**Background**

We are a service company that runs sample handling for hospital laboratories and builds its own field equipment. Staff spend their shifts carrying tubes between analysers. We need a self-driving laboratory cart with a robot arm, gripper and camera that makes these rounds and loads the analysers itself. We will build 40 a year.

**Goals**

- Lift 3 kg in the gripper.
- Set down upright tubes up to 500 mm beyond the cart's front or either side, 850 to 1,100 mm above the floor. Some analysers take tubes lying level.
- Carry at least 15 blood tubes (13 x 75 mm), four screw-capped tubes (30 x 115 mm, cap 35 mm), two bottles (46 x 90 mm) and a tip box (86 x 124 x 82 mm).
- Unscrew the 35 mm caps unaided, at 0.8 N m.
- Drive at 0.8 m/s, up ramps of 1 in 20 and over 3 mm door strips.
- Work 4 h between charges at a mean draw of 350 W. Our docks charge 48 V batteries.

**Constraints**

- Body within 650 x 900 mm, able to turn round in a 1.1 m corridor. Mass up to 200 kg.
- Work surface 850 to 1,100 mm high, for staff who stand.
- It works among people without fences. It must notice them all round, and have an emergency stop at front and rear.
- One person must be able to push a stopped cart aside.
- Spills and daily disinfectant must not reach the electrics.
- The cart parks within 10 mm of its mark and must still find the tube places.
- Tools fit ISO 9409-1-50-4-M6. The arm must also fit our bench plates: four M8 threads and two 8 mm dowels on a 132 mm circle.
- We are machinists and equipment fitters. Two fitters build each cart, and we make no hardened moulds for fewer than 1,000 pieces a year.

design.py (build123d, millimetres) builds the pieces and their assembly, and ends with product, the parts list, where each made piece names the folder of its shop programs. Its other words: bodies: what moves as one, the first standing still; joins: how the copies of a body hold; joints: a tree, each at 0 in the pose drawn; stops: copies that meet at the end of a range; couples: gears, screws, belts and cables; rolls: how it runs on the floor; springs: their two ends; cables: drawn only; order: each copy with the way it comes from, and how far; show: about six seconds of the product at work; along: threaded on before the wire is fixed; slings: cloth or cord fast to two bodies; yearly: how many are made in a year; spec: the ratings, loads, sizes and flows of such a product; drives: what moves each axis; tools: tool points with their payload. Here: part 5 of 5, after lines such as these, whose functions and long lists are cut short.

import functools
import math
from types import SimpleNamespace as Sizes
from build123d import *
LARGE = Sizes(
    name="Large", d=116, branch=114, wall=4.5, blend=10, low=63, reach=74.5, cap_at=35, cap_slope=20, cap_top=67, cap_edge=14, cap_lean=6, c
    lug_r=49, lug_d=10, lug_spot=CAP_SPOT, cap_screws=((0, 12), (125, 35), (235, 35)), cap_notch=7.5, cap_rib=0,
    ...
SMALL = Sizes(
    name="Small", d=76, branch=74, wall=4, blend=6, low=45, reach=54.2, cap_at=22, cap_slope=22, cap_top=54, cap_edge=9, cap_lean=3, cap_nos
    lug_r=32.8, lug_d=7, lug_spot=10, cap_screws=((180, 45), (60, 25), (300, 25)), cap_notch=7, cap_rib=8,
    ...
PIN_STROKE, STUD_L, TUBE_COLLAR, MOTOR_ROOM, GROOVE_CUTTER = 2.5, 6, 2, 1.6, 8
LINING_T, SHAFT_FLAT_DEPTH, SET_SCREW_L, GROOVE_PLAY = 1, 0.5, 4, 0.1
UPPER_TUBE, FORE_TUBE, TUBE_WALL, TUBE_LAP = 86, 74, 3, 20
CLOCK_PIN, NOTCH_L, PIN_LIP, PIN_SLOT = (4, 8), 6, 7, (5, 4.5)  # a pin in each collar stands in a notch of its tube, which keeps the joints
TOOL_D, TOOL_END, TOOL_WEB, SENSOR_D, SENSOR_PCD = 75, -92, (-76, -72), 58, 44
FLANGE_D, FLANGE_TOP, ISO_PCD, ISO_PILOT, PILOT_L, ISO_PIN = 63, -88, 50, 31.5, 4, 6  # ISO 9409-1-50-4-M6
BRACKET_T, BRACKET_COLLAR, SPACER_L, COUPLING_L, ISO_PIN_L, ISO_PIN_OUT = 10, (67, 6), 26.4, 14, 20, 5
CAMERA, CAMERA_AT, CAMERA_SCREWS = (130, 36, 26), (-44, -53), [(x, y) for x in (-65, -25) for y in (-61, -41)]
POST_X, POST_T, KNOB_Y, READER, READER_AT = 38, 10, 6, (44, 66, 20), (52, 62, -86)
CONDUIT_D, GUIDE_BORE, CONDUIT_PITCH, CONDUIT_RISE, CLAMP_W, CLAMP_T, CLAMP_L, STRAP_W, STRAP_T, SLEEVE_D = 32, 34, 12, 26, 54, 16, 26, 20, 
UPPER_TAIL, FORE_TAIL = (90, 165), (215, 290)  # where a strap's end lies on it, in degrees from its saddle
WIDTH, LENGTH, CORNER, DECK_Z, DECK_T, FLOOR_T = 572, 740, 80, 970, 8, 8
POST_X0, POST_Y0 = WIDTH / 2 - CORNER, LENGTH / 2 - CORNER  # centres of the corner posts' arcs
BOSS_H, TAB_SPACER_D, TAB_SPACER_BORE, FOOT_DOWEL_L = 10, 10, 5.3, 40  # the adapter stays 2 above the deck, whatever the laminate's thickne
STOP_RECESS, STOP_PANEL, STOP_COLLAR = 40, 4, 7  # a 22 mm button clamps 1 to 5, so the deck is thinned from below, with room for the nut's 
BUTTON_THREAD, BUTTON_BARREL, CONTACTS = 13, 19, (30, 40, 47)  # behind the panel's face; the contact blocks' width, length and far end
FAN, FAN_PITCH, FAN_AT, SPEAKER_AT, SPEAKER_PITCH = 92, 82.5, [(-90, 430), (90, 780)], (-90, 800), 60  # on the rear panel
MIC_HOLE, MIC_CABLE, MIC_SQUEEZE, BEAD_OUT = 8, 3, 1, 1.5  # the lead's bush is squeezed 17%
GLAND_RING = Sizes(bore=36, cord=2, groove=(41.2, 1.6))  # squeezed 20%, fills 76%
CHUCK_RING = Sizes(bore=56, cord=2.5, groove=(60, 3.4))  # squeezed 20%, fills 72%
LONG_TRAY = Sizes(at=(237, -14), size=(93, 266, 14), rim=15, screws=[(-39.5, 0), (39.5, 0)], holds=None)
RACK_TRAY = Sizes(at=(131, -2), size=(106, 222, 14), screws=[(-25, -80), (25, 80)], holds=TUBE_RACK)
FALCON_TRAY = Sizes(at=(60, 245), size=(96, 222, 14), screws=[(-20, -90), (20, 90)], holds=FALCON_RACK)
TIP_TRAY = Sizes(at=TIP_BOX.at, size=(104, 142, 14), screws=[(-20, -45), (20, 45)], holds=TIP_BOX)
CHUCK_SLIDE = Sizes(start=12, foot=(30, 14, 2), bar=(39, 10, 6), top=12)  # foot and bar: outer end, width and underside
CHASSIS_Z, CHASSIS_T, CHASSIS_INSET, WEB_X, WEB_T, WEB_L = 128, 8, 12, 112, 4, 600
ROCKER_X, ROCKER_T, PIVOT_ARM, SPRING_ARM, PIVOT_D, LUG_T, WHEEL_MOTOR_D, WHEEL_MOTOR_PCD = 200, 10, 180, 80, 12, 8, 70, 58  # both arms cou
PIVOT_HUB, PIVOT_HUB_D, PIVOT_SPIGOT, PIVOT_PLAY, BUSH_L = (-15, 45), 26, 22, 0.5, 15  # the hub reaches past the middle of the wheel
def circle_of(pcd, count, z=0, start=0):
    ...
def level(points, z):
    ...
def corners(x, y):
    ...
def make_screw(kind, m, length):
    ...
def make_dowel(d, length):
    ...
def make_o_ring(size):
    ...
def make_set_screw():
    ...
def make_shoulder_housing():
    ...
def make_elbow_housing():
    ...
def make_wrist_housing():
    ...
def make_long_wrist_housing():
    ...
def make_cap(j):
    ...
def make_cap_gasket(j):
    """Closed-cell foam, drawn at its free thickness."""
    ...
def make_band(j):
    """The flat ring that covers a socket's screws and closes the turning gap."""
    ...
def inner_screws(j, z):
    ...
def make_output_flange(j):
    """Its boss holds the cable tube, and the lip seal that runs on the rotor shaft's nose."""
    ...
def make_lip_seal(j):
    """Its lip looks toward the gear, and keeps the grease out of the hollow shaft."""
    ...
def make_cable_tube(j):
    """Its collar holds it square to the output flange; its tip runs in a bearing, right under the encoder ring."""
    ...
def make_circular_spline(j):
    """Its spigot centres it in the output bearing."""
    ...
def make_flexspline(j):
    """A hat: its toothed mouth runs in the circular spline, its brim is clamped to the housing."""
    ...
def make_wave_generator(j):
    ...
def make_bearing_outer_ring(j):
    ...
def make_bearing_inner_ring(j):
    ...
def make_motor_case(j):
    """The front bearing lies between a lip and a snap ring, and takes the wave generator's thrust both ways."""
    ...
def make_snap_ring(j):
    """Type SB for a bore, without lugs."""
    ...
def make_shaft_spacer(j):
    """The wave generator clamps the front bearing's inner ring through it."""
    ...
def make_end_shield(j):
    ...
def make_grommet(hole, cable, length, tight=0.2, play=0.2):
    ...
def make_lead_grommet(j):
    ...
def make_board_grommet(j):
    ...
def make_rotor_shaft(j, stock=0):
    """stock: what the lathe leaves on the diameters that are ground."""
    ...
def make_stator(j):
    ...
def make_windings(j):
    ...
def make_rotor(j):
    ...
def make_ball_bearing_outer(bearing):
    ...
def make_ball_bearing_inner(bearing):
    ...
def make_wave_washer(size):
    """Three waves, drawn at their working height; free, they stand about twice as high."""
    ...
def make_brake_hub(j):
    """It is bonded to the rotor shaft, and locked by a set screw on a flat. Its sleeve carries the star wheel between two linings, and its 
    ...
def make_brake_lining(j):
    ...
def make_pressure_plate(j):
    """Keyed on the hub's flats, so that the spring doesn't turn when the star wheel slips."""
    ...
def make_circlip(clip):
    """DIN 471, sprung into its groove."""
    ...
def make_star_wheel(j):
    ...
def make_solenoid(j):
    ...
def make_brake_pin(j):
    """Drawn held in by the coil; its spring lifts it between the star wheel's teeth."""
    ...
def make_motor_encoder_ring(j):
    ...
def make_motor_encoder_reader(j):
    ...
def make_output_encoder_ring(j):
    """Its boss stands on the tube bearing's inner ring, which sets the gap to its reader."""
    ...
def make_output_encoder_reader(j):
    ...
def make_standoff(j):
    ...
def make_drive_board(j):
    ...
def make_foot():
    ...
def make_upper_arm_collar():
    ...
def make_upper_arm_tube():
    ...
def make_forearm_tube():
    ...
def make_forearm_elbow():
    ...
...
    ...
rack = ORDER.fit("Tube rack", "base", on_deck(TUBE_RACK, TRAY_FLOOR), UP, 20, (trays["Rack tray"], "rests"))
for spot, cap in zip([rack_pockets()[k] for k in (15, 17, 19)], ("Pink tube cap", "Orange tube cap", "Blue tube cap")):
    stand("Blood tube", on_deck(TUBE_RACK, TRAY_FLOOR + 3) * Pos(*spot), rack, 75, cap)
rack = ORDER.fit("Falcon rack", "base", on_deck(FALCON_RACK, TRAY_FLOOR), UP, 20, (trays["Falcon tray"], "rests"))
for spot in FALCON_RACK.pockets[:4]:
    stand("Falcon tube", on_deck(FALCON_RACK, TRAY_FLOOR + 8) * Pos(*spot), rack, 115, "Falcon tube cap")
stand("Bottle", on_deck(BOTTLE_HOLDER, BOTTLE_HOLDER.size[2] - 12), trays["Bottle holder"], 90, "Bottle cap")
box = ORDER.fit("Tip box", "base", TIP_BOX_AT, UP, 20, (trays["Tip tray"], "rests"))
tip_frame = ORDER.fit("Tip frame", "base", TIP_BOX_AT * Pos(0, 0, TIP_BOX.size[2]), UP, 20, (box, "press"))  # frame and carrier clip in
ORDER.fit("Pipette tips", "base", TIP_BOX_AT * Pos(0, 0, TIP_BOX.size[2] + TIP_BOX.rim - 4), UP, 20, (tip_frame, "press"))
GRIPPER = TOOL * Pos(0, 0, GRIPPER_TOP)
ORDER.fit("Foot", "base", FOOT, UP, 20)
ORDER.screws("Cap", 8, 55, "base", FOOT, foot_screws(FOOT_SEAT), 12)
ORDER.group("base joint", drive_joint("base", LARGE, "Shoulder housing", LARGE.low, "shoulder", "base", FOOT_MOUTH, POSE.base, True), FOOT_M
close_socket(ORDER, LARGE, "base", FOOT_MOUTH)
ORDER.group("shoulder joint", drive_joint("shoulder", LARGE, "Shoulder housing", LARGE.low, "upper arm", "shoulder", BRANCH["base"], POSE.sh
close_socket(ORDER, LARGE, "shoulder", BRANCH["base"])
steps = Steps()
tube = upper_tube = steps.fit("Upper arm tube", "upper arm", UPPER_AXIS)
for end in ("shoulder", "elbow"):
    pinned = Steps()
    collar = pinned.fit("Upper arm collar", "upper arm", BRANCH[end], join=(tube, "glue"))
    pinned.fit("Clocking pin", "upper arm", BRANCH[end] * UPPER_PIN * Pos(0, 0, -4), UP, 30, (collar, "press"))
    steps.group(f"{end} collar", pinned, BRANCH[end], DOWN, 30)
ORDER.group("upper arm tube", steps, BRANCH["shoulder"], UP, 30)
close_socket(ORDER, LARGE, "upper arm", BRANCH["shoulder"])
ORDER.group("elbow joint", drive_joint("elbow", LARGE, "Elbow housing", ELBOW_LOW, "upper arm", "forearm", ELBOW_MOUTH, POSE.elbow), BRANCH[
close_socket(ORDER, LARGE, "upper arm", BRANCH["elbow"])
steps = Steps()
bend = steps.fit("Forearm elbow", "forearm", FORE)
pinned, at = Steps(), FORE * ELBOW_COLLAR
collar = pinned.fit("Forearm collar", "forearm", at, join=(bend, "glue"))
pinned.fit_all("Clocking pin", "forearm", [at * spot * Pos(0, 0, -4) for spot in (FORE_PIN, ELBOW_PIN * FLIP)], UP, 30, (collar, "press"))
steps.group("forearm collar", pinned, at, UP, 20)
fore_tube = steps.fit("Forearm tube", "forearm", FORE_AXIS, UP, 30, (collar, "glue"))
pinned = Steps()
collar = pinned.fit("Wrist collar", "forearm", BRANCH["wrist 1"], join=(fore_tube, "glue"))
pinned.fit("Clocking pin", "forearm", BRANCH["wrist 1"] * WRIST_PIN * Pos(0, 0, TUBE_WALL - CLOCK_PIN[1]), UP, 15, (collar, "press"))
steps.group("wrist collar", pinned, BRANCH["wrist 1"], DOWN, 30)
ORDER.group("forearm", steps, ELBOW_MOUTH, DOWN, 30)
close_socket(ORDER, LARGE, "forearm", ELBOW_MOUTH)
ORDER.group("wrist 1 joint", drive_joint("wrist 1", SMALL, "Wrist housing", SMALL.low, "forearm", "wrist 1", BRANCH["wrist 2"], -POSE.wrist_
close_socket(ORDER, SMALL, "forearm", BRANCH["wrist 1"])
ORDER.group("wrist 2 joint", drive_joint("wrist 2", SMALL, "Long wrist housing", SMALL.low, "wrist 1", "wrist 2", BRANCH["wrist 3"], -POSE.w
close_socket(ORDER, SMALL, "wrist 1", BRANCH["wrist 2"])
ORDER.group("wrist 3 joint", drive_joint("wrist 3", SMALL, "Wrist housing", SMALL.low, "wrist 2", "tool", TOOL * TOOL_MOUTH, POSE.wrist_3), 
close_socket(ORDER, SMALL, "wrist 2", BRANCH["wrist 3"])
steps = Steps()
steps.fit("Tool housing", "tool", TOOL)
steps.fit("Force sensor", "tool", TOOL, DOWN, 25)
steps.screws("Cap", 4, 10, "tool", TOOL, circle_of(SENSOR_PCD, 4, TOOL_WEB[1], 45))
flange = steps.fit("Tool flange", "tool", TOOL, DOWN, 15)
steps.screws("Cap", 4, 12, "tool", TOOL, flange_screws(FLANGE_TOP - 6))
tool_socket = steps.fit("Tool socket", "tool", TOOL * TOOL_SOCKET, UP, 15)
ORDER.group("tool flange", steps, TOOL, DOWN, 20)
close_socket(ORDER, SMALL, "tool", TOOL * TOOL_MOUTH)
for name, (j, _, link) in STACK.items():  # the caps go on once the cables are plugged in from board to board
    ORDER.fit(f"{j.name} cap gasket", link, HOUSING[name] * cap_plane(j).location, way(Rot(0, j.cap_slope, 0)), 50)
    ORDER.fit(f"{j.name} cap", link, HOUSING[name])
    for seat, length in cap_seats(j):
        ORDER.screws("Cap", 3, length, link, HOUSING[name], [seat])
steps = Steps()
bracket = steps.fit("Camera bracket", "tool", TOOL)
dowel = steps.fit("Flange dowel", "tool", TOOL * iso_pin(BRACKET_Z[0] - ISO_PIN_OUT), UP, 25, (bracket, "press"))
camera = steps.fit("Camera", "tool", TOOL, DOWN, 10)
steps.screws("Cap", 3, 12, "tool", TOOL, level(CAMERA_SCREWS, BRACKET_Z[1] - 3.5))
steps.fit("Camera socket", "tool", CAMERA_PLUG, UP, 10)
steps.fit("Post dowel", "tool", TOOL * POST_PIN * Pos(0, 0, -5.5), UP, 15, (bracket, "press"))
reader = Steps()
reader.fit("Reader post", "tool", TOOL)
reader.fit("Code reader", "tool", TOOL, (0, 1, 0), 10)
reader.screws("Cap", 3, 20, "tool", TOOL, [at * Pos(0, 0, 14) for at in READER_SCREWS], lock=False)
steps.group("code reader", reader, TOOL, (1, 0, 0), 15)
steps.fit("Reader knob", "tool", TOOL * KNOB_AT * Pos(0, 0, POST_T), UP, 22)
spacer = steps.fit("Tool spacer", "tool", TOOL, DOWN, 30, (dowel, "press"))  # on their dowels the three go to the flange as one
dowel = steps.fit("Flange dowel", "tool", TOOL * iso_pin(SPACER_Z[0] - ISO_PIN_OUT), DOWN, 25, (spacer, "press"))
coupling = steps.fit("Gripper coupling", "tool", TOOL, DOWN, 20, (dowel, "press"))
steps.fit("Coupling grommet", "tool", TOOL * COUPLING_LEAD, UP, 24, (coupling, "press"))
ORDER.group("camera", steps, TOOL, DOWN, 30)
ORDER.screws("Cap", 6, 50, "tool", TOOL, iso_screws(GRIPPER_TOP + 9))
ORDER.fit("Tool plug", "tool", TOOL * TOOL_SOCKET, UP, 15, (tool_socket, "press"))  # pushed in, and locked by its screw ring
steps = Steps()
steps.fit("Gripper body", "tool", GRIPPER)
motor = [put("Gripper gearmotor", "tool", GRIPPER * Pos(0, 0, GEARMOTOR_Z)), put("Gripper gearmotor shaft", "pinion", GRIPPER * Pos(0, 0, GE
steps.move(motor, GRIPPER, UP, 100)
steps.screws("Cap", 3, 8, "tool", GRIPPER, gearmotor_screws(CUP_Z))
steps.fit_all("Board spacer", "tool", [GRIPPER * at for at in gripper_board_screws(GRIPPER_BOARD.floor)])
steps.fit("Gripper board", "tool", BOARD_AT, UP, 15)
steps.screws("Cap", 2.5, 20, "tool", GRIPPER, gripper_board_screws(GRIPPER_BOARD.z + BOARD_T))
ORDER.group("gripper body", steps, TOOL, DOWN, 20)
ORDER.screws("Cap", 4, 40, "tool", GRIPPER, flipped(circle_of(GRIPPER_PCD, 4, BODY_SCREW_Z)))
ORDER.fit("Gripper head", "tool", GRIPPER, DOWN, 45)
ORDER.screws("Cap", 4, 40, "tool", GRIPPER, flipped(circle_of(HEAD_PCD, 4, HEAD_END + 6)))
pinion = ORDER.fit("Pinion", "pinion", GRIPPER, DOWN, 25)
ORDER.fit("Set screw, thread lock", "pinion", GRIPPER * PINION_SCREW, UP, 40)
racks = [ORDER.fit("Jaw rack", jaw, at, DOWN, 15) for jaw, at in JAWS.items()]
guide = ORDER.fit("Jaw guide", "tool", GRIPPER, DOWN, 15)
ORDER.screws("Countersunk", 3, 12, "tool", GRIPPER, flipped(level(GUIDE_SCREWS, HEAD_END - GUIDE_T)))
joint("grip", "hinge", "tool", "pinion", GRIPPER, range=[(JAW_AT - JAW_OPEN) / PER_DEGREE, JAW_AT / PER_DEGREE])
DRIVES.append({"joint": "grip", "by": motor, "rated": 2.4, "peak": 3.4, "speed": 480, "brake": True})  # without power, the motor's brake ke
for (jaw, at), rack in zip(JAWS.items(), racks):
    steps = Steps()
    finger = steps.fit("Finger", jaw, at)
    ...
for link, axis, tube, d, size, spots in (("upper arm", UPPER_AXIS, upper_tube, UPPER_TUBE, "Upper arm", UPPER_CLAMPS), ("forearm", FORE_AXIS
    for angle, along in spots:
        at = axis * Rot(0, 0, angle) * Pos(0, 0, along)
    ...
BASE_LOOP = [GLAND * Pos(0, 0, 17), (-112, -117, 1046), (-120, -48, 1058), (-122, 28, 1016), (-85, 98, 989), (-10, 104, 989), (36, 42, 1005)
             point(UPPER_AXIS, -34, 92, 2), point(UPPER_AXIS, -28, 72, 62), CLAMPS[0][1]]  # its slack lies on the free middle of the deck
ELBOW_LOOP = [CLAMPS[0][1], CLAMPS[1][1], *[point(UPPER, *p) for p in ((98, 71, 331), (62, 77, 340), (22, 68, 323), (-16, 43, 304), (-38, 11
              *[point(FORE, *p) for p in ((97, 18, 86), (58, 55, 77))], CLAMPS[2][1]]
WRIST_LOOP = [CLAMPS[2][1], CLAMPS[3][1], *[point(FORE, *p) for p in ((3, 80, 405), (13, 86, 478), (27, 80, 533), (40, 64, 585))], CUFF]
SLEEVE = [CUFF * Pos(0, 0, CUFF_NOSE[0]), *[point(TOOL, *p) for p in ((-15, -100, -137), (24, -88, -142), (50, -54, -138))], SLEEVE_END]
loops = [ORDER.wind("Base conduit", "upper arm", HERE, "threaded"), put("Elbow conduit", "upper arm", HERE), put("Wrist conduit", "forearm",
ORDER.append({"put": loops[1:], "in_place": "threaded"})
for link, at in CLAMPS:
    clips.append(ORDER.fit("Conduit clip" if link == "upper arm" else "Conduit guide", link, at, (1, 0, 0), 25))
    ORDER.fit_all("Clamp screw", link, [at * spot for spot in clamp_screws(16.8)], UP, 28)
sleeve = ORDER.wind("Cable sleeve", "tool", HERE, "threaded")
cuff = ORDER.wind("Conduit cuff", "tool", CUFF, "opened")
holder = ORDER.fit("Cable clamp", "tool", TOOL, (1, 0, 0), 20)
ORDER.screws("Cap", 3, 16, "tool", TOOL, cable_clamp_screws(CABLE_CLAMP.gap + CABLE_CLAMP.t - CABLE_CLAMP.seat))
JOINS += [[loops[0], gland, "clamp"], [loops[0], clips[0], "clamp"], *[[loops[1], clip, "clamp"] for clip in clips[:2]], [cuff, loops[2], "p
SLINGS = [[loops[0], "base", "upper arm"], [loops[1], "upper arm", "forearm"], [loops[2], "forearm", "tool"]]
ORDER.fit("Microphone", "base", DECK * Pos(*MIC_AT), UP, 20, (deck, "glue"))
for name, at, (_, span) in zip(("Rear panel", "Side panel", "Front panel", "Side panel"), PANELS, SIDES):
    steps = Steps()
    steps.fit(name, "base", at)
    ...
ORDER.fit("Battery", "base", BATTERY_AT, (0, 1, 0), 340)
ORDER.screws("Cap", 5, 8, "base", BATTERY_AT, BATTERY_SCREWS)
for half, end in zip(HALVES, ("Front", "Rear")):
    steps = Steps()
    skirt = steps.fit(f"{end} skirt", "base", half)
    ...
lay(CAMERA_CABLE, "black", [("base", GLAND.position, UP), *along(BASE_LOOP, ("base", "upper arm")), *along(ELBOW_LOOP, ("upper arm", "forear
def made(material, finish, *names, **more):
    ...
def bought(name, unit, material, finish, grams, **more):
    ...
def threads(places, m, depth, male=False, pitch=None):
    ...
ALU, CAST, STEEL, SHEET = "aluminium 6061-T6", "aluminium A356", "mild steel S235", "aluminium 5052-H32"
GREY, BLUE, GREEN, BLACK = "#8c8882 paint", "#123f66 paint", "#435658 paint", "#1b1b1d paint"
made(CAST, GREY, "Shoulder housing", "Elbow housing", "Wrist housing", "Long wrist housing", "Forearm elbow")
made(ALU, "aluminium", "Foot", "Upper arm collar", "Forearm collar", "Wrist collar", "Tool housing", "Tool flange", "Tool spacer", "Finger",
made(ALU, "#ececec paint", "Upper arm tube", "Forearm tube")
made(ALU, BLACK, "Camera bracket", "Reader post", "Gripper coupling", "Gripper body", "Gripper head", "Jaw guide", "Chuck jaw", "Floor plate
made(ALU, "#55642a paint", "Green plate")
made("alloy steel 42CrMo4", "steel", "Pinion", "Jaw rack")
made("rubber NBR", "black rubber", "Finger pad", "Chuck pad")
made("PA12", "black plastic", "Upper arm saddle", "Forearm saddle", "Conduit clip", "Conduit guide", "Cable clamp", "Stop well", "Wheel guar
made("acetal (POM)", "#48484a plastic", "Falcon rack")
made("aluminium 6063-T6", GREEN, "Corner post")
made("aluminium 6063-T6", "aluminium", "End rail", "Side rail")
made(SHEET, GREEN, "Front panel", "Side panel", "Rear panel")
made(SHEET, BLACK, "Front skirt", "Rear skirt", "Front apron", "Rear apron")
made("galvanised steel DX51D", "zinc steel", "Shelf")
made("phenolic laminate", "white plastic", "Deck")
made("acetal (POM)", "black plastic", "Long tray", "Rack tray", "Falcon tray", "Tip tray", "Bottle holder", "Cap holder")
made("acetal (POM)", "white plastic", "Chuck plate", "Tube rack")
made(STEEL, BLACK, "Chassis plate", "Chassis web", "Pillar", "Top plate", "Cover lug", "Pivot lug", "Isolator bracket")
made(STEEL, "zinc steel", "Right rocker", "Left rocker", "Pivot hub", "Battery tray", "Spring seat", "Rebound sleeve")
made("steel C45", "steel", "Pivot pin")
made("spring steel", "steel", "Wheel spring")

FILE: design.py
for j in (LARGE, SMALL):
    size, grams = j.name, j.grams
    made(ALU, "aluminium", *[f"{size} {part}" for part in ("motor case", "end shield", "output flange", "cable tube")])
    made("steel C45", "steel", f"{size} brake hub", f"{size} shaft spacer")
    made("alloy steel 42CrMo4", "steel", f"{size} rotor shaft")
    made("stainless steel 304", "steel", f"{size} brake star wheel", f"{size} pressure plate")
    made("PA12", BLUE, f"{size} cap")
    made("foam", "black rubber", f"{size} cap gasket")  # closed-cell EPDM
    made("FR4", "green", f"{size} drive board")
    gear = f"strain wave reducer, hat component set {j.gear}, 100 to 1, {j.rated} N m"
    for part, g in (("flexspline", grams.flex), ("circular spline", grams.spline), ("wave generator", grams.wave)):
        bought(f"{size} {part}", gear, "alloy steel", "bright steel", g)
    bearing = f"bolted crossed roller bearing {j.pitch_d + 2:g} x {j.ring_d} x {j.outer[1] - j.outer[0]}, sealed, for strain wave size {j.gear}"
    bought(f"{size} output bearing outer ring", bearing, "bearing steel", "bright steel", grams.outer)
    bought(f"{size} output bearing inner ring", bearing, "bearing steel", "bright steel", grams.inner, threads=threads(inner_screws(j, j.inner[0]), j.m, j.inner[1] - j.inner[0]))
    motor = f"frameless torque motor {j.motor} x {j.stack[1] - j.stack[0]:g}, bore {j.rotor_bore}, {j.motor_nm} N m, 48 V"
    bought(f"{size} stator", motor, "laminated silicon steel", "steel", grams.stack)
    bought(f"{size} stator windings", motor, "copper, potted", "copper", grams.windings)
    bought(f"{size} rotor", motor, "steel ring with neodymium magnets", "nickel", grams.rotor)
    for kind, sizes, g in (("rotor", j.bearing, 24 if j is LARGE else 8), ("tube", j.tube_bearing, 5.7 if j is LARGE else 1.9)):
        for part, share in (("outer", 0.65), ("inner", 0.35)):
            bought(f"{size} {kind} bearing {part} ring", "sealed thin section ball bearing {} x {} x {}".format(*sizes), "bearing steel", "bright steel", round(share * g, 1))
    bought(f"{size} snap ring", f"bore snap ring SB {j.bearing[1]} x {j.snap.t}, groove {j.snap.groove}", "spring steel", "blackened steel", 3.3 if j is LARGE else 1.2, flexible=True)
    bought(f"{size} lip seal", "rotary shaft seal {} x {} x {}, type G, nbr".format(*j.seal), "rubber NBR", "black rubber", 1.3 if j is LARGE else 0.6)
    washer = f"wave spring washer for bearing {j.washer.fits}, {j.washer.d} x {j.washer.bore} x {j.washer.t}, {j.washer.newtons} N"
    bought(f"{size} wave washer", washer, "spring steel", "bright steel", 1.6 if j is LARGE else 0.4, flexible=True)
    washer = f"wave spring washer {j.clutch.bore} x {j.clutch.d} x {j.clutch.t}, for {j.hub.sleeve} mm shaft, {j.clutch.newtons} N"
    bought(f"{size} clutch spring", washer, "spring steel", "bright steel", 1.7 if j is LARGE else 0.3, flexible=True)
    bought(f"{size} clutch circlip", f"shaft circlip DIN 471 {j.hub.sleeve} x {j.circlip.t}, groove {j.circlip.groove}", "spring steel", "blackened steel", 3.5 if j is LARGE else 1.1, flexible=True)
    bought(f"{size} brake lining", f"friction washer {j.hub.sleeve} x {j.hub.d} x {LINING_T}, dry, coefficient 0.35", "phenolic friction material", "#5a4636 plastic", 0.8 if j is LARGE else 0.3)
    solenoid = f"brake solenoid 12 V 2 W, spring-applied pin, holds {j.brake_nm} N m on its star wheel"
    bought(f"{size} brake solenoid", solenoid, "steel", "zinc steel", 9, threads=threads([HERE], j.stud, STUD_L, True))
    bought(f"{size} brake pin", solenoid, "steel", "bright steel", j.pin / 6)
    for coder, kind in (("motor", f"{j.motor_ring[0]}, 16384 steps"), ("output", f"{j.output_ring[0]}, absolute 20 bit")):
        bought(f"{size} {coder} encoder ring", f"magnetic encoder ring and reader {kind}", "steel", "dark grey", j.gear // 2)
        bought(f"{size} {coder} encoder reader", f"magnetic encoder ring and reader {kind}", "pa6", "black plastic", 2 if coder == "motor" else 0.5)
    high = j.board_at - j.shield_top
    bought(f"{size} standoff", f"hexagon standoff M{j.standoff_m} x {high:g}, male and female", "brass", "nickel", 4.7 if j is LARGE else 3,
           threads=threads([HERE], j.standoff_m, 5, True) + threads([Pos(0, 0, high)], j.standoff_m, 7))
    bought(f"{size} lead grommet", f"cable bush for hole {j.lead.hole}", "rubber", "black rubber", j.lead.hole / 20)
    bought(f"{size} board grommet", f"short cable bush for hole {j.board_hole}", "rubber", "black rubber", j.board_hole / 100)
    bought(f"{size} band", f"flat sealing ring for a groove of {j.groove}", "rubber NBR", "#333335 rubber", j.gear // 2)
made("FR4", "green", "Gripper board")
made("foam", "black rubber", "Chuck gasket")  # closed-cell EPDM
bought("Board spacer", "spacer 2.7 x 5 x 12", "pa6", "white plastic", 0.2)
bought("Tab spacer", f"aluminium round spacer M5 x {BOSS_H}, plain, outside {TAB_SPACER_D}", "aluminium", "aluminium", 1.52)
chuck = "three-jaw centric gripper 80 with servo motor, rack and pinion, stroke 10.5 a jaw, 150 N, 24 V 1 A"
bought("Chuck body", chuck, "aluminium", BLACK, 620)
bought("Chuck pinion", chuck, "steel", "steel", 21)
bought("Chuck slide", chuck, "steel", "blackened steel", 20, threads=threads(jaw_screws(CHUCK_SLIDE.top), 3, 5))
bought("Force sensor", "six-axis force and torque sensor 58 mm, 200 N 25 N m, with tool interface 24 V", "aluminium", "aluminium", 85,
       threads=threads(circle_of(SENSOR_PCD, 4, TOOL_WEB[0], 45) + flange_screws(FLANGE_TOP), 4, 7))
bought("Coupling grommet", "long cable bush for hole 6, cable 4", "rubber", "black rubber", 0.45)
bought("Chassis grommet", f"cable bush for hole {WAY_D}", "rubber", "black rubber", 1.5)
bought("Cable entry", "slit cable entry plate with strain relief, for a cut-out 200 x 50", "rubber", "black rubber", 110)
bought("Tool socket", "M8 panel socket, 8 pins", "brass", "nickel", 5, threads=threads([HERE], 8, 7, True, 1))
bought("Tool plug", "M8 angled plug, 8 pins, keyed", "pa6", "black plastic", 8)
bought("Camera", "stereo 3D camera 130 mm, 24 V 5 W", "aluminium", "#22378c paint", 220, threads=threads(level(CAMERA_SCREWS, BRACKET_Z[0]), 3, 7))
bought("Camera socket", PIECES["Camera"]["bought"], "brass", "nickel", 10)
bought("Code reader", "barcode reader 24 V 2 W", "pa6", "black plastic", 90, threads=threads(READER_SCREWS, 3, 7))
bought("Reader knob", "knurled knob 30 with stud M5 x 18", "steel", "black plastic", 14, threads=threads([HERE], 5, POST_T + 8, True))
motor = "brushless motor with planetary gear, 32 mm, 24 V, 66 to 1, 2.4 N m, with encoder and spring-applied brake 0.05 N m, brake coil 12 V"
bought("Gripper gearmotor", motor, "steel", "steel", 220, threads=threads(gearmotor_screws(0), 3, 6))
bought("Gripper gearmotor shaft", motor, "steel", "bright steel", 7)
PIECES.update({"Set screw, thread lock": {"bought": "ISO4026 M3x4"}, "Foot dowel": {"bought": "ISO2338 8x40"}, "Flange dowel": {"bought": "ISO2338 6x20"}, "Post dowel": {"bought": "ISO2338 4x14"},
               "Clocking pin": {"bought": "ISO2338 4x8"}, "Clamp screw": {"bought": "TAPPING 2.9x25"}, "Clinch nut": {"bought": "CLINCH M5"}, "Insert": {"bought": "INSERT M4x6"}, "Pivot clip": {"bought": "DIN6799 9"},
               "Castor washer": {"bought": "ISO7089 M8", "finish": "zinc steel"}})
for name, length, g in (("Base conduit", "base", 255), ("Elbow conduit", "arm", 280), ("Wrist conduit", "arm", 150)):
    bought(name, f"corrugated robot conduit {CONDUIT_D}, {length} length", "PA6", "black plastic", g, flexible=True)
bought("Cable sleeve", "braided cable sleeve 14", "PET", "black plastic", 8, flexible=True)
bought("Conduit cuff", "heat-shrink boot 32 to 8, adhesive-lined", "rubber", "black rubber", 6)
for name in ("Upper arm", "Forearm"):
    bought(f"{name} strap", f"hook and loop strap 20 wide, {name.lower()} length", "fabric", "#202022 fabric", 6)
bought("Deck gland", "sealed conduit clamp 32 with flange", "pa6", "black plastic", 30)
bought("Deck sealant", "neutral silicone sealant, proof against disinfectants", "silicone", "white rubber", 4.5)
bought("Deck grommet", f"sealing cable bush for hole {MIC_HOLE}, cable {MIC_CABLE}", "rubber EPDM", "black rubber", 0.5)
for name, size in (("Gland O-ring", GLAND_RING), ("Chuck O-ring", CHUCK_RING)):
    PIECES[name] = {"bought": f"ORING {size.bore}x{size.cord}", "material": "rubber EPDM", "finish": "black rubber"}
bought("Slot nut", "sliding nut M6 for profile slot 8, 22 long", "mild steel", "zinc steel", 13.8, threads=threads([Pos(0, 0, 1.2)], 6, 8.7))
bought("Angle bracket", "die-cast angle bracket 40 x 40 for profile, slot 8", "aluminium", "aluminium", 40)
for kind, unit, body, head in (("Emergency stop", "tall mushroom emergency stop button, hole 22, head 40, 2 NC contacts", "yellow plastic", "#d8402a plastic"),
                               ("Reset", "blue reset push button, hole 22, 1 NO contact", "chrome", "#2848a8 plastic"),
                               ("Brake release", "grey latching push button, hole 22, 2 NO contacts", "chrome", "grey plastic"),
                               ("Power", "black push button, hole 22, 1 NO contact", "chrome", "black plastic")):
    bought(f"{kind} button", unit, "pa6", body, 16, threads=threads([HERE], 22, BUTTON_THREAD, True, 1.5))
    bought(f"{kind} contacts", unit, "pa6", "grey plastic", 26)
    bought(f"{kind} button head", unit, "pa6", head, 12)
isolator = "battery master switch, two poles, 48 V 100 A, with shrouded removable key and covered studs"
bought("Battery isolator", isolator, "pa6", "black plastic", 260)
bought("Battery isolator key", isolator, "pa6", "#cf2f2a plastic", 14)
bought("Service socket", "RJ45 panel socket, hole 22", "pa6", "black plastic", 14, threads=threads([HERE], 22, 30, True, 1.5))
bought("Button nut", "panel nut M22 x 1.5", "pa6", "grey plastic", 4, threads=threads([HERE], 22, 5, False, 1.5))
bought("Stop label", "legend plate for stop button 22", "PC", "yellow plastic", 1)
bought("Reset label", "legend holder for button 22", "pa6", "#b8b8b4 plastic", 3)
bought("Microphone", "desk microphone 5 V on its stand, with adhesive pad", "ABS", "#222224 plastic", 260)
bought("Fan", "fan 92 x 25 with filter, 24 V 3 W", "pa6", "black plastic", 100, threads=threads(level(corners(FAN_PITCH / 2, FAN_PITCH / 2), 0), 4, 10))
bought("Loudspeaker", "loudspeaker 66, 8 ohm 5 W", "steel", "black plastic", 150, threads=threads(level(corners(SPEAKER_PITCH / 2, SPEAKER_PITCH / 2), 0), 4, 6))
for name, unit, finish, g in (("Wheel drive", "two-axis servo drive 48 V 2 x 15 A with 24 V logic supply, safe stop, encoder and brake outputs", "black paint", 900), ("Navigation computer", "fanless computer 24 V 30 W with inertial sensor", "aluminium", 1100),
                              ("Main contactors", "power box 48 V: fuse 50 A, two contactors, branch fuses and relays", "grey plastic", 1100), ("Arm controller", "robot arm controller 48 V DC 600 W with 24 V logic supply and safe stop", "grey paint", 4300),
                              ("Vision computer", "fanless vision computer 24 V 90 W with audio output", "black paint", 4000), ("Safety controller", "safety controller 24 V, two channels, with speed monitor and Ethernet", "yellow plastic", 600),
                              ("Converter", "DC converter 48 V to 24 V 240 W", "aluminium", 650), ("Router", "wireless router with network switch 24 V 8 W", "grey paint", 400)):
    bought(name, unit, "aluminium", finish, g)
bought("Battery", "lithium battery 48 V 34 Ah with protection and thermistor", "aluminium", "dark grey paint", 13000)
bought("Safety laser scanner", "safety laser scanner 270 degrees with Ethernet range output, 24 V 4 W", "aluminium", "yellow paint", 670)
castor = "narrow swivel castor for vehicles, wheel 100 polyurethane, 150 kg"
for part, material, finish, g in (("plate", "zinc steel", "zinc steel", 360), ("fork", "zinc steel", "zinc steel", 304), ("wheel", "polyurethane", "grey", 198)):
    bought(f"Castor {part}", castor, material, finish, g)
motor = "brushless motor with planetary gear, 70 mm, 48 V 200 W, 20 to 1, 12 N m, with encoder and brake 2 N m"
bought("Wheel gearmotor", motor, "steel", "black paint", 3000, threads=threads(circle_of(WHEEL_MOTOR_PCD, 4, -ROCKER_T / 2, 45), 6, 12))
bought("Wheel gearmotor shaft", motor, "steel", "bright steel", 210, threads=threads([Pos(0, 0, HUB[1] - 0.5)], 8, 18))
bought("Drive wheel", "polyurethane drive wheel 160 x 45, bore 20 with keyway, cast iron", "polyurethane", "#3a3a3a rubber", 2100)
bought("Wheel washer", "large washer M8, 24 x 2", "steel", "zinc steel", 6)
bought("Pivot bush", f"wrapped composite bush {PIVOT_D} x {PIVOT_D + 2} x {BUSH_L}", "mild steel strip with sintered bronze and PTFE lining", "tin-plated steel", 4.6)
bought("Light strip", "LED strip 24 V 3 W, self-adhesive", "silicone", "#35d07a plastic", 10)
bought("Charging block", "charging contact block 60 V 40 A, sprung", "pa6", "black plastic", 160, threads=threads(level(CONTACT_SCREWS, 0), 4, 10))
bought("Charging contact", PIECES["Charging block"]["bought"], "copper", "copper", 45)
for name, unit, finish, g in (("Blood tube", "blood tube 13 x 75", "clear", 4), ("Pink tube cap", "tube cap 13, pink", "#d83a5a plastic", 1), ("Orange tube cap", "tube cap 13, orange", "#ee7a1e plastic", 1),
                              ("Blue tube cap", "tube cap 13, blue", "#2f55b8 plastic", 1), ("Falcon tube", "sample tube 30 x 115", "clear", 10), ("Falcon tube cap", "tube cap 30", "#cf2f2a plastic", 3),
                              ("Bottle", "reagent bottle 46 x 90", "clear", 18), ("Bottle cap", "bottle cap 30", "white plastic", 3), ("Tip box", "pipette tip box", "white plastic", 60),
                              ("Tip frame", "pipette tip box frame", "#cf2f2a plastic", 25), ("Pipette tips", "96 pipette tips in their carrier", "black plastic", 35)):
    bought(name, unit, "PP", finish, g, prop=True)

if __name__ == "__main__":
    assembly = Compound(children=[
        *copies("Chassis plate", make_chassis_plate()),  # Chassis plate
        *copies("Chassis web", make_chassis_web()),  # Chassis web
        *copies("Pillar", make_pillar()),  # Pillar
        *copies("Cover lug", make_cover_lug()),  # Cover lug
        *copies("Pivot lug", make_pivot_lug()),  # Pivot lug
        *copies("Castor plate", make_castor_plate()),  # Castor plate
        *copies("Castor washer", make_castor_washer()),  # Castor washer
        *copies("Castor fork", make_castor_fork()),  # Castor fork
        *copies("Castor wheel", make_castor_wheel()),  # Castor wheel
        *copies("Right rocker", make_rocker(1)),  # Right rocker
        *copies("Left rocker", make_rocker(-1)),  # Left rocker
        *copies("Pivot hub", make_pivot_hub()),  # Pivot hub
        *copies("Pivot bush", make_pivot_bush()),  # Pivot bush
        *copies("Wheel gearmotor", make_wheel_motor()),  # Wheel gearmotor
        *copies("Wheel gearmotor shaft", make_wheel_motor_shaft()),  # Wheel gearmotor shaft
        *copies("Drive wheel", make_drive_wheel()),  # Drive wheel
        *copies("Wheel washer", make_wheel_washer()),  # Wheel washer
        *copies("Spring seat", make_spring_seat()),  # Spring seat
        *copies("Wheel spring", make_spring()),  # Wheel spring
        *copies("Pivot pin", make_pivot_pin()),  # Pivot pin
        *copies("Pivot clip", make_pivot_clip()),  # Pivot clip
        *copies("Rebound sleeve", make_rebound_sleeve()),  # Rebound sleeve
        *copies("Battery tray", make_battery_tray()),  # Battery tray
        *copies("Chassis grommet", make_grommet(WAY_D, 15, CHASSIS_T)),  # Chassis grommet
        *copies("Wheel guard", make_wheel_guard()),  # Wheel guard
        *copies("Wheel drive", make_unit("Wheel drive")),  # Wheel drive
        *copies("Navigation computer", make_unit("Navigation computer")),  # Navigation computer
        *copies("Main contactors", make_unit("Main contactors")),  # Main contactors
        *copies("Safety laser scanner", make_scanner()),  # Safety laser scanner
        *copies("Top plate", make_top_plate()),  # Top plate
        *copies("Isolator bracket", make_isolator_bracket()),  # Isolator bracket
        *copies("Battery isolator", make_isolator()),  # Battery isolator
        *copies("Battery isolator key", make_isolator_key()),  # Battery isolator key
        *copies("Floor plate", make_floor_plate()),  # Floor plate
        *copies("Corner post", make_corner_post()),  # Corner post
        *copies("Arm controller", make_unit("Arm controller")),  # Arm controller
        *copies("Slot nut", make_slot_nut()),  # Slot nut
        *copies("Angle bracket", make_angle_bracket()),  # Angle bracket
        *copies("End rail", make_rail(2 * POST_X0)),  # End rail
        *copies("Side rail", make_rail(2 * POST_Y0)),  # Side rail
        *copies("Shelf", make_shelf()),  # Shelf
        *copies("Clinch nut", make_clinch_nut()),  # Clinch nut
        *copies("Cable entry", make_cable_entry()),  # Cable entry
        *copies("Vision computer", make_unit("Vision computer")),  # Vision computer
        *copies("Safety controller", make_unit("Safety controller")),  # Safety controller
        *copies("Converter", make_unit("Converter")),  # Converter
        *copies("Router", make_unit("Router")),  # Router
        *copies("Arm plate", make_arm_plate()),  # Arm plate
        *copies("Deck rest", make_deck_rest()),  # Deck rest
        *copies("Deck", make_deck()),  # Deck
        *copies("Stop label", make_stop_label()),  # Stop label
        *copies("Emergency stop button", make_button_body(STOP_COLLAR)),  # Emergency stop button
        *copies("Emergency stop button head", make_stop_head()),  # Emergency stop button head

        *copies("Button nut", make_button_nut()),  # Button nut
        *copies("Emergency stop contacts", make_contacts(2)),  # Emergency stop contacts
        *copies("Deck grommet", make_grommet(MIC_HOLE, MIC_CABLE, DECK_T, MIC_SQUEEZE, 0)),  # Deck grommet
        *copies("Adapter plate", make_adapter_plate()),  # Adapter plate
        *copies("Tab spacer", make_tab_spacer()),  # Tab spacer
        *copies("Foot dowel", make_dowel(8, FOOT_DOWEL_L)),  # Foot dowel
        *copies("Deck sealant", make_deck_sealant()),  # Deck sealant
        *copies("Gland O-ring", make_o_ring(GLAND_RING)),  # Gland O-ring
        *copies("Deck gland", make_deck_gland()),  # Deck gland
        *copies("Green plate", make_green_plate()),  # Green plate
        *copies("Long tray", make_tray(LONG_TRAY)),  # Long tray
        *copies("Rack tray", make_tray(RACK_TRAY)),  # Rack tray
        *copies("Falcon tray", make_tray(FALCON_TRAY)),  # Falcon tray
        *copies("Tip tray", make_tray(TIP_TRAY)),  # Tip tray
        *copies("Bottle holder", make_bottle_holder()),  # Bottle holder
        *copies("Cap holder", make_cap_holder()),  # Cap holder
        *copies("Chuck gasket", make_chuck_gasket()),  # Chuck gasket
        *copies("Chuck plate", make_chuck_plate()),  # Chuck plate
        *copies("Chuck O-ring", make_o_ring(CHUCK_RING)),  # Chuck O-ring
        *copies("Chuck body", make_chuck_body()),  # Chuck body
        *copies("Chuck pinion", make_chuck_pinion()),  # Chuck pinion
        *copies("Chuck slide", make_chuck_slide()),  # Chuck slide
        *copies("Chuck pad", make_chuck_pad()),  # Chuck pad
        *copies("Chuck jaw", make_chuck_jaw()),  # Chuck jaw
        *copies("Tube rack", make_tube_rack()),  # Tube rack
        *copies("Blood tube", make_vessel(13, 75, 12)),  # Blood tube
        *copies("Pink tube cap", make_vessel_cap(17, 12, 14)),  # Pink tube cap
        *copies("Orange tube cap", make_vessel_cap(16, 12, 18)),  # Orange tube cap
        *copies("Blue tube cap", make_vessel_cap(15, 12, 11)),  # Blue tube cap
        *copies("Falcon rack", make_falcon_rack()),  # Falcon rack
        *copies("Falcon tube", make_vessel(30, 115, 29)),  # Falcon tube
        *copies("Falcon tube cap", make_vessel_cap(35, 29, 11)),  # Falcon tube cap
        *copies("Bottle", make_vessel(46, 90, 30)),  # Bottle
        *copies("Bottle cap", make_vessel_cap(35, 30, 12)),  # Bottle cap
        *copies("Tip box", make_tip_box()),  # Tip box
        *copies("Tip frame", make_tip_frame()),  # Tip frame
        *copies("Pipette tips", make_tips()),  # Pipette tips
        *copies("Foot", make_foot()),  # Foot
        *copies("Shoulder housing", make_shoulder_housing()),  # Shoulder housing
        *copies("Large motor case", make_motor_case(LARGE)),  # Large motor case
        *copies("Large stator", make_stator(LARGE)),  # Large stator
        *copies("Large stator windings", make_windings(LARGE)),  # Large stator windings
        *copies("Large rotor shaft", make_rotor_shaft(LARGE)),  # Large rotor shaft
        *copies("Large rotor", make_rotor(LARGE)),  # Large rotor
        *copies("Large rotor bearing outer ring", make_ball_bearing_outer(LARGE.bearing)),  # Large rotor bearing outer ring
        *copies("Large rotor bearing inner ring", make_ball_bearing_inner(LARGE.bearing)),  # Large rotor bearing inner ring
        *copies("Large snap ring", make_snap_ring(LARGE)),  # Large snap ring
        *copies("Large wave washer", make_wave_washer(LARGE.washer)),  # Large wave washer
        *copies("Large end shield", make_end_shield(LARGE)),  # Large end shield
        *copies("Large lead grommet", make_lead_grommet(LARGE)),  # Large lead grommet
        *copies("Large flexspline", make_flexspline(LARGE)),  # Large flexspline
        *copies("Large shaft spacer", make_shaft_spacer(LARGE)),  # Large shaft spacer
        *copies("Large wave generator", make_wave_generator(LARGE)),  # Large wave generator
        *copies("Large output bearing outer ring", make_bearing_outer_ring(LARGE)),  # Large output bearing outer ring
        *copies("Large output bearing inner ring", make_bearing_inner_ring(LARGE)),  # Large output bearing inner ring
        *copies("Large circular spline", make_circular_spline(LARGE)),  # Large circular spline
        *copies("Large output flange", make_output_flange(LARGE)),  # Large output flange
        *copies("Large lip seal", make_lip_seal(LARGE)),  # Large lip seal
        *copies("Large cable tube", make_cable_tube(LARGE)),  # Large cable tube
        *copies("Large tube bearing outer ring", make_ball_bearing_outer(LARGE.tube_bearing)),  # Large tube bearing outer ring
        *copies("Large tube bearing inner ring", make_ball_bearing_inner(LARGE.tube_bearing)),  # Large tube bearing inner ring
        *copies("Large motor encoder ring", make_motor_encoder_ring(LARGE)),  # Large motor encoder ring
        *copies("Large motor encoder reader", make_motor_encoder_reader(LARGE)),  # Large motor encoder reader
        *copies("Large brake solenoid", make_solenoid(LARGE)),  # Large brake solenoid
        *copies("Large brake pin", make_brake_pin(LARGE)),  # Large brake pin
        *copies("Large brake star wheel", make_star_wheel(LARGE)),  # Large brake star wheel
        *copies("Large brake hub", make_brake_hub(LARGE)),  # Large brake hub
        *copies("Large brake lining", make_brake_lining(LARGE)),  # Large brake lining
        *copies("Large pressure plate", make_pressure_plate(LARGE)),  # Large pressure plate
        *copies("Large clutch spring", make_wave_washer(LARGE.clutch)),  # Large clutch spring
        *copies("Large clutch circlip", make_circlip(LARGE.circlip)),  # Large clutch circlip
        *copies("Large output encoder ring", make_output_encoder_ring(LARGE)),  # Large output encoder ring
        *copies("Large standoff", make_standoff(LARGE)),  # Large standoff
        *copies("Large drive board", make_drive_board(LARGE)),  # Large drive board
        *copies("Large board grommet", make_board_grommet(LARGE)),  # Large board grommet
        *copies("Large output encoder reader", make_output_encoder_reader(LARGE)),  # Large output encoder reader
        *copies("Large band", make_band(LARGE)),  # Large band
        *copies("Upper arm tube", make_upper_arm_tube()),  # Upper arm tube
        *copies("Upper arm collar", make_upper_arm_collar()),  # Upper arm collar
        *copies("Clocking pin", make_dowel(*CLOCK_PIN)),  # Clocking pin
        *copies("Elbow housing", make_elbow_housing()),  # Elbow housing
        *copies("Forearm elbow", make_forearm_elbow()),  # Forearm elbow
        *copies("Forearm collar", make_forearm_collar()),  # Forearm collar
        *copies("Forearm tube", make_forearm_tube()),  # Forearm tube
        *copies("Wrist collar", make_wrist_collar()),  # Wrist collar
        *copies("Wrist housing", make_wrist_housing()),  # Wrist housing
        *copies("Small motor case", make_motor_case(SMALL)),  # Small motor case
        *copies("Small stator", make_stator(SMALL)),  # Small stator
        *copies("Small stator windings", make_windings(SMALL)),  # Small stator windings
        *copies("Small rotor shaft", make_rotor_shaft(SMALL)),  # Small rotor shaft
        *copies("Small rotor", make_rotor(SMALL)),  # Small rotor
        *copies("Small rotor bearing outer ring", make_ball_bearing_outer(SMALL.bearing)),  # Small rotor bearing outer ring
        *copies("Small rotor bearing inner ring", make_ball_bearing_inner(SMALL.bearing)),  # Small rotor bearing inner ring
        *copies("Small snap ring", make_snap_ring(SMALL)),  # Small snap ring
        *copies("Small wave washer", make_wave_washer(SMALL.washer)),  # Small wave washer
        *copies("Small end shield", make_end_shield(SMALL)),  # Small end shield
        *copies("Small lead grommet", make_lead_grommet(SMALL)),  # Small lead grommet
        *copies("Small flexspline", make_flexspline(SMALL)),  # Small flexspline
        *copies("Small shaft spacer", make_shaft_spacer(SMALL)),  # Small shaft spacer
        *copies("Small wave generator", make_wave_generator(SMALL)),  # Small wave generator
        *copies("Small output bearing outer ring", make_bearing_outer_ring(SMALL)),  # Small output bearing outer ring
        *copies("Small output bearing inner ring", make_bearing_inner_ring(SMALL)),  # Small output bearing inner ring
        *copies("Small circular spline", make_circular_spline(SMALL)),  # Small circular spline
        *copies("Small output flange", make_output_flange(SMALL)),  # Small output flange
        *copies("Small lip seal", make_lip_seal(SMALL)),  # Small lip seal
        *copies("Small cable tube", make_cable_tube(SMALL)),  # Small cable tube
        *copies("Small tube bearing outer ring", make_ball_bearing_outer(SMALL.tube_bearing)),  # Small tube bearing outer ring
        *copies("Small tube bearing inner ring", make_ball_bearing_inner(SMALL.tube_bearing)),  # Small tube bearing inner ring
        *copies("Small motor encoder ring", make_motor_encoder_ring(SMALL)),  # Small motor encoder ring
        *copies("Small motor encoder reader", make_motor_encoder_reader(SMALL)),  # Small motor encoder reader
        *copies("Small brake solenoid", make_solenoid(SMALL)),  # Small brake solenoid
        *copies("Small brake pin", make_brake_pin(SMALL)),  # Small brake pin
        *copies("Small brake star wheel", make_star_wheel(SMALL)),  # Small brake star wheel
        *copies("Small brake hub", make_brake_hub(SMALL)),  # Small brake hub
        *copies("Small brake lining", make_brake_lining(SMALL)),  # Small brake lining
        *copies("Small pressure plate", make_pressure_plate(SMALL)),  # Small pressure plate
        *copies("Small clutch spring", make_wave_washer(SMALL.clutch)),  # Small clutch spring
        *copies("Small clutch circlip", make_circlip(SMALL.circlip)),  # Small clutch circlip
        *copies("Small output encoder ring", make_output_encoder_ring(SMALL)),  # Small output encoder ring
        *copies("Small standoff", make_standoff(SMALL)),  # Small standoff
        *copies("Small drive board", make_drive_board(SMALL)),  # Small drive board
        *copies("Small board grommet", make_board_grommet(SMALL)),  # Small board grommet
        *copies("Small output encoder reader", make_output_encoder_reader(SMALL)),  # Small output encoder reader
        *copies("Small band", make_band(SMALL)),  # Small band
        *copies("Long wrist housing", make_long_wrist_housing()),  # Long wrist housing
        *copies("Tool housing", make_tool_housing()),  # Tool housing
        *copies("Force sensor", make_force_sensor()),  # Force sensor
        *copies("Tool flange", make_tool_flange()),  # Tool flange
        *copies("Tool socket", make_tool_socket()),  # Tool socket
        *copies("Large cap gasket", make_cap_gasket(LARGE)),  # Large cap gasket
        *copies("Large cap", make_cap(LARGE)),  # Large cap
        *copies("Small cap gasket", make_cap_gasket(SMALL)),  # Small cap gasket
        *copies("Small cap", make_cap(SMALL)),  # Small cap
        *copies("Camera bracket", make_camera_bracket()),  # Camera bracket
        *copies("Flange dowel", make_dowel(ISO_PIN, ISO_PIN_L)),  # Flange dowel
        *copies("Camera", make_camera()),  # Camera
        *copies("Camera socket", make_camera_plug()),  # Camera socket
        *copies("Post dowel", make_dowel(4, 14)),  # Post dowel
        *copies("Reader post", make_reader_post()),  # Reader post
        *copies("Code reader", make_code_reader()),  # Code reader
        *copies("Reader knob", make_knob()),  # Reader knob
        *copies("Tool spacer", make_tool_spacer()),  # Tool spacer
        *copies("Gripper coupling", make_coupling()),  # Gripper coupling
        *copies("Coupling grommet", make_grommet(6, 4, 21)),  # Coupling grommet
        *copies("Tool plug", make_tool_plug()),  # Tool plug
        *copies("Gripper body", make_gripper_body()),  # Gripper body
        *copies("Board spacer", make_board_spacer()),  # Board spacer
        *copies("Gripper board", make_gripper_board()),  # Gripper board
        *copies("Gripper head", make_gripper_head()),  # Gripper head
        *copies("Gripper gearmotor", make_gripper_motor()),  # Gripper gearmotor
        *copies("Gripper gearmotor shaft", make_gripper_motor_shaft()),  # Gripper gearmotor shaft
        *copies("Pinion", make_pinion()),  # Pinion
        *copies("Set screw, thread lock", make_set_screw()),  # Set screw, thread lock
        *copies("Jaw rack", make_rack()),  # Jaw rack
        *copies("Jaw guide", make_jaw_guide()),  # Jaw guide
        *copies("Finger", make_finger()),  # Finger
        *copies("Finger pad", make_finger_pad()),  # Finger pad
        *copies("Upper arm saddle", make_conduit_saddle(UPPER_TUBE, CONDUIT_D)),  # Upper arm saddle
        *copies("Upper arm strap", make_strap(UPPER_TUBE, UPPER_TAIL)),  # Upper arm strap
        *copies("Forearm saddle", make_conduit_saddle(FORE_TUBE, GUIDE_BORE)),  # Forearm saddle
        *copies("Forearm strap", make_strap(FORE_TUBE, FORE_TAIL)),  # Forearm strap
        *copies("Base conduit", make_conduit(BASE_LOOP)),  # Base conduit
        *copies("Elbow conduit", make_conduit(ELBOW_LOOP)),  # Elbow conduit
        *copies("Wrist conduit", make_conduit(WRIST_LOOP)),  # Wrist conduit
        *copies("Conduit clip", make_conduit_clip(CONDUIT_D)),  # Conduit clip
        *copies("Conduit guide", make_conduit_clip(GUIDE_BORE)),  # Conduit guide
        *copies("Clamp screw", make_clamp_screw()),  # Clamp screw
        *copies("Cable sleeve", make_cable_sleeve(SLEEVE)),  # Cable sleeve
        *copies("Conduit cuff", make_conduit_cuff()),  # Conduit cuff
        *copies("Cable clamp", make_cable_clamp()),  # Cable clamp
        *copies("Microphone", make_microphone()),  # Microphone
        *copies("Rear panel", make_rear_panel()),  # Rear panel
        *copies("Fan", make_fan()),  # Fan
        *copies("Loudspeaker", make_speaker()),  # Loudspeaker
        *copies("Power button", make_button_body(13)),  # Power button
        *copies("Power button head", make_flat_head()),  # Power button head
        *copies("Power contacts", make_contacts(1)),  # Power contacts
        *copies("Side panel", make_side_panel()),  # Side panel
        *copies("Front panel", make_front_panel()),  # Front panel
        *copies("Reset label", make_reset_label()),  # Reset label
        *copies("Reset button", make_button_body(13)),  # Reset button
        *copies("Reset button head", make_flat_head()),  # Reset button head
        *copies("Reset contacts", make_contacts(1)),  # Reset contacts
        *copies("Battery", make_battery()),  # Battery
        *copies("Front skirt", make_front_skirt()),  # Front skirt
        *copies("Light strip", make_light_strip()),  # Light strip
        *copies("Stop well", make_stop_well()),  # Stop well
        *copies("Insert", make_insert()),  # Insert
        *copies("Brake release button", make_button_body(13)),  # Brake release button
        *copies("Brake release button head", make_flat_head()),  # Brake release button head
        *copies("Brake release contacts", make_contacts(2)),  # Brake release contacts
        *copies("Service socket", make_service_socket()),  # Service socket
        *copies("Front apron", make_front_apron()),  # Front apron
        *copies("Rear skirt", make_rear_skirt()),  # Rear skirt
        *copies("Rear apron", make_rear_apron()),  # Rear apron
        *copies("Charging block", make_charging_block()),  # Charging block
        *copies("Charging contact", make_charging_contact()),  # Charging contact
        *copies("Button screw M4x10", make_screw("Button", 4, 10)),  # Button screw M4x10
        *copies("Button screw M4x8, thread lock", make_screw("Button", 4, 8)),  # Button screw M4x8, thread lock
        *copies("Button screw M5x35, thread lock", make_screw("Button", 5, 35)),  # Button screw M5x35, thread lock
        *copies("Button screw M5x8, thread lock", make_screw("Button", 5, 8)),  # Button screw M5x8, thread lock
        *copies("Flanged screw M5x8, thread lock", make_screw("Flanged", 5, 8)),  # Flanged screw M5x8, thread lock
        *copies("Cap screw M2.5x6, thread lock", make_screw("Cap", 2.5, 6)),  # Cap screw M2.5x6, thread lock
        *copies("Cap screw M2.5x20, thread lock", make_screw("Cap", 2.5, 20)),  # Cap screw M2.5x20, thread lock
        *copies("Cap screw M2x10, thread lock", make_screw("Cap", 2, 10)),  # Cap screw M2x10, thread lock
        *copies("Cap screw M2x6, thread lock", make_screw("Cap", 2, 6)),  # Cap screw M2x6, thread lock
        *copies("Cap screw M3x12, thread lock", make_screw("Cap", 3, 12)),  # Cap screw M3x12, thread lock

        *copies("Cap screw M3x14, thread lock", make_screw("Cap", 3, 14)),  # Cap screw M3x14, thread lock
        *copies("Cap screw M3x16, thread lock", make_screw("Cap", 3, 16)),  # Cap screw M3x16, thread lock
        *copies("Cap screw M3x20", make_screw("Cap", 3, 20)),  # Cap screw M3x20
        *copies("Cap screw M3x25, thread lock", make_screw("Cap", 3, 25)),  # Cap screw M3x25, thread lock
        *copies("Cap screw M3x35, thread lock", make_screw("Cap", 3, 35)),  # Cap screw M3x35, thread lock
        *copies("Cap screw M3x45, thread lock", make_screw("Cap", 3, 45)),  # Cap screw M3x45, thread lock
        *copies("Cap screw M3x6, thread lock", make_screw("Cap", 3, 6)),  # Cap screw M3x6, thread lock
        *copies("Cap screw M3x8, thread lock", make_screw("Cap", 3, 8)),  # Cap screw M3x8, thread lock
        *copies("Cap screw M4x10, thread lock", make_screw("Cap", 4, 10)),  # Cap screw M4x10, thread lock
        *copies("Cap screw M4x12", make_screw("Cap", 4, 12)),  # Cap screw M4x12
        *copies("Cap screw M4x12, thread lock", make_screw("Cap", 4, 12)),  # Cap screw M4x12, thread lock
        *copies("Cap screw M4x16", make_screw("Cap", 4, 16)),  # Cap screw M4x16
        *copies("Cap screw M4x25, thread lock", make_screw("Cap", 4, 25)),  # Cap screw M4x25, thread lock
        *copies("Cap screw M4x35, thread lock", make_screw("Cap", 4, 35)),  # Cap screw M4x35, thread lock
        *copies("Cap screw M4x40, thread lock", make_screw("Cap", 4, 40)),  # Cap screw M4x40, thread lock
        *copies("Cap screw M5x10, thread lock", make_screw("Cap", 5, 10)),  # Cap screw M5x10, thread lock
        *copies("Cap screw M5x8, thread lock", make_screw("Cap", 5, 8)),  # Cap screw M5x8, thread lock
        *copies("Cap screw M6x10, thread lock", make_screw("Cap", 6, 10)),  # Cap screw M6x10, thread lock
        *copies("Cap screw M6x90, thread lock", make_screw("Cap", 6, 90)),  # Cap screw M6x90, thread lock
        *copies("Cap screw M6x12, thread lock", make_screw("Cap", 6, 12)),  # Cap screw M6x12, thread lock
        *copies("Cap screw M6x16, thread lock", make_screw("Cap", 6, 16)),  # Cap screw M6x16, thread lock
        *copies("Cap screw M6x20, thread lock", make_screw("Cap", 6, 20)),  # Cap screw M6x20, thread lock
        *copies("Cap screw M6x50, thread lock", make_screw("Cap", 6, 50)),  # Cap screw M6x50, thread lock
        *copies("Cap screw M8x12, thread lock", make_screw("Cap", 8, 12)),  # Cap screw M8x12, thread lock
        *copies("Cap screw M8x16, thread lock", make_screw("Cap", 8, 16)),  # Cap screw M8x16, thread lock
        *copies("Cap screw M8x25, thread lock", make_screw("Cap", 8, 25)),  # Cap screw M8x25, thread lock
        *copies("Cap screw M8x55, thread lock", make_screw("Cap", 8, 55)),  # Cap screw M8x55, thread lock
        *copies("Countersunk screw M3x12, thread lock", make_screw("Countersunk", 3, 12)),  # Countersunk screw M3x12, thread lock
        *copies("Countersunk screw M3x8, thread lock", make_screw("Countersunk", 3, 8)),  # Countersunk screw M3x8, thread lock
        *copies("Countersunk screw M4x12", make_screw("Countersunk", 4, 12)),  # Countersunk screw M4x12
        *copies("Countersunk screw M4x12, thread lock", make_screw("Countersunk", 4, 12)),  # Countersunk screw M4x12, thread lock
        *copies("Countersunk screw M4x14", make_screw("Countersunk", 4, 14)),  # Countersunk screw M4x14
        *copies("Countersunk screw M6x20, thread lock", make_screw("Countersunk", 6, 20)),  # Countersunk screw M6x20, thread lock
        *copies("Countersunk screw M8x20, thread lock", make_screw("Countersunk", 8, 20)),  # Countersunk screw M8x20, thread lock
    ])

product = {
    "name": "Mobile lab cobot cart: self-driving laboratory robot with a six-axis arm and gripper",
    "yearly": 40,
    "pieces": PIECES,
    "bodies": BODIES,
    "joins": JOINS,
    "joints": JOINTS,
    "couples": COUPLES,
    "stops": STOPS,
    "springs": SPRINGS,
    "slings": SLINGS,
    "drives": DRIVES,
    "tools": [{"on": "Gripper head-1", "at": point(GRIPPER, z=FINGER_TIP + 12), "payload_kg": 3}],  # 5 kg at the flange, less gripper and camera
    "rolls": {"along": [0, -1, 0], "wheels": ROLLING},
    "cables": CABLES,
    "order": list(ORDER),
    "show": [
        {"move": {"roll": 250, "grip": -45}, "seconds": 1.2},
        {"move": {"shoulder": 8, "elbow": 3, "wrist 1": 11}, "seconds": 0.7},
        {"move": {"grip": 65, "chuck": 50}, "seconds": 0.5},
        {"move": {"shoulder": -14, "elbow": 2, "wrist 1": -12, "wrist 2": 20}, "seconds": 0.8},
        {"move": {"base": 95, "wrist 2": 0, "wrist 3": 40}, "seconds": 1.3},
        {"move": {"grip": -45, "chuck": -14}, "seconds": 0.5},
        {"move": {"base": 0, "shoulder": 0, "elbow": 0, "wrist 1": 0, "wrist 3": 0, "grip": 0, "chuck": 0}, "seconds": 1.3},
    ],
    "spec": {
        "grams": 165000,
        "volts": 48, "watts": 350, "run_hours": 4,
        "mates": [["Tool flange-1", "PCD 50"], ["Foot-1", "PCD 132"]],
    },
}
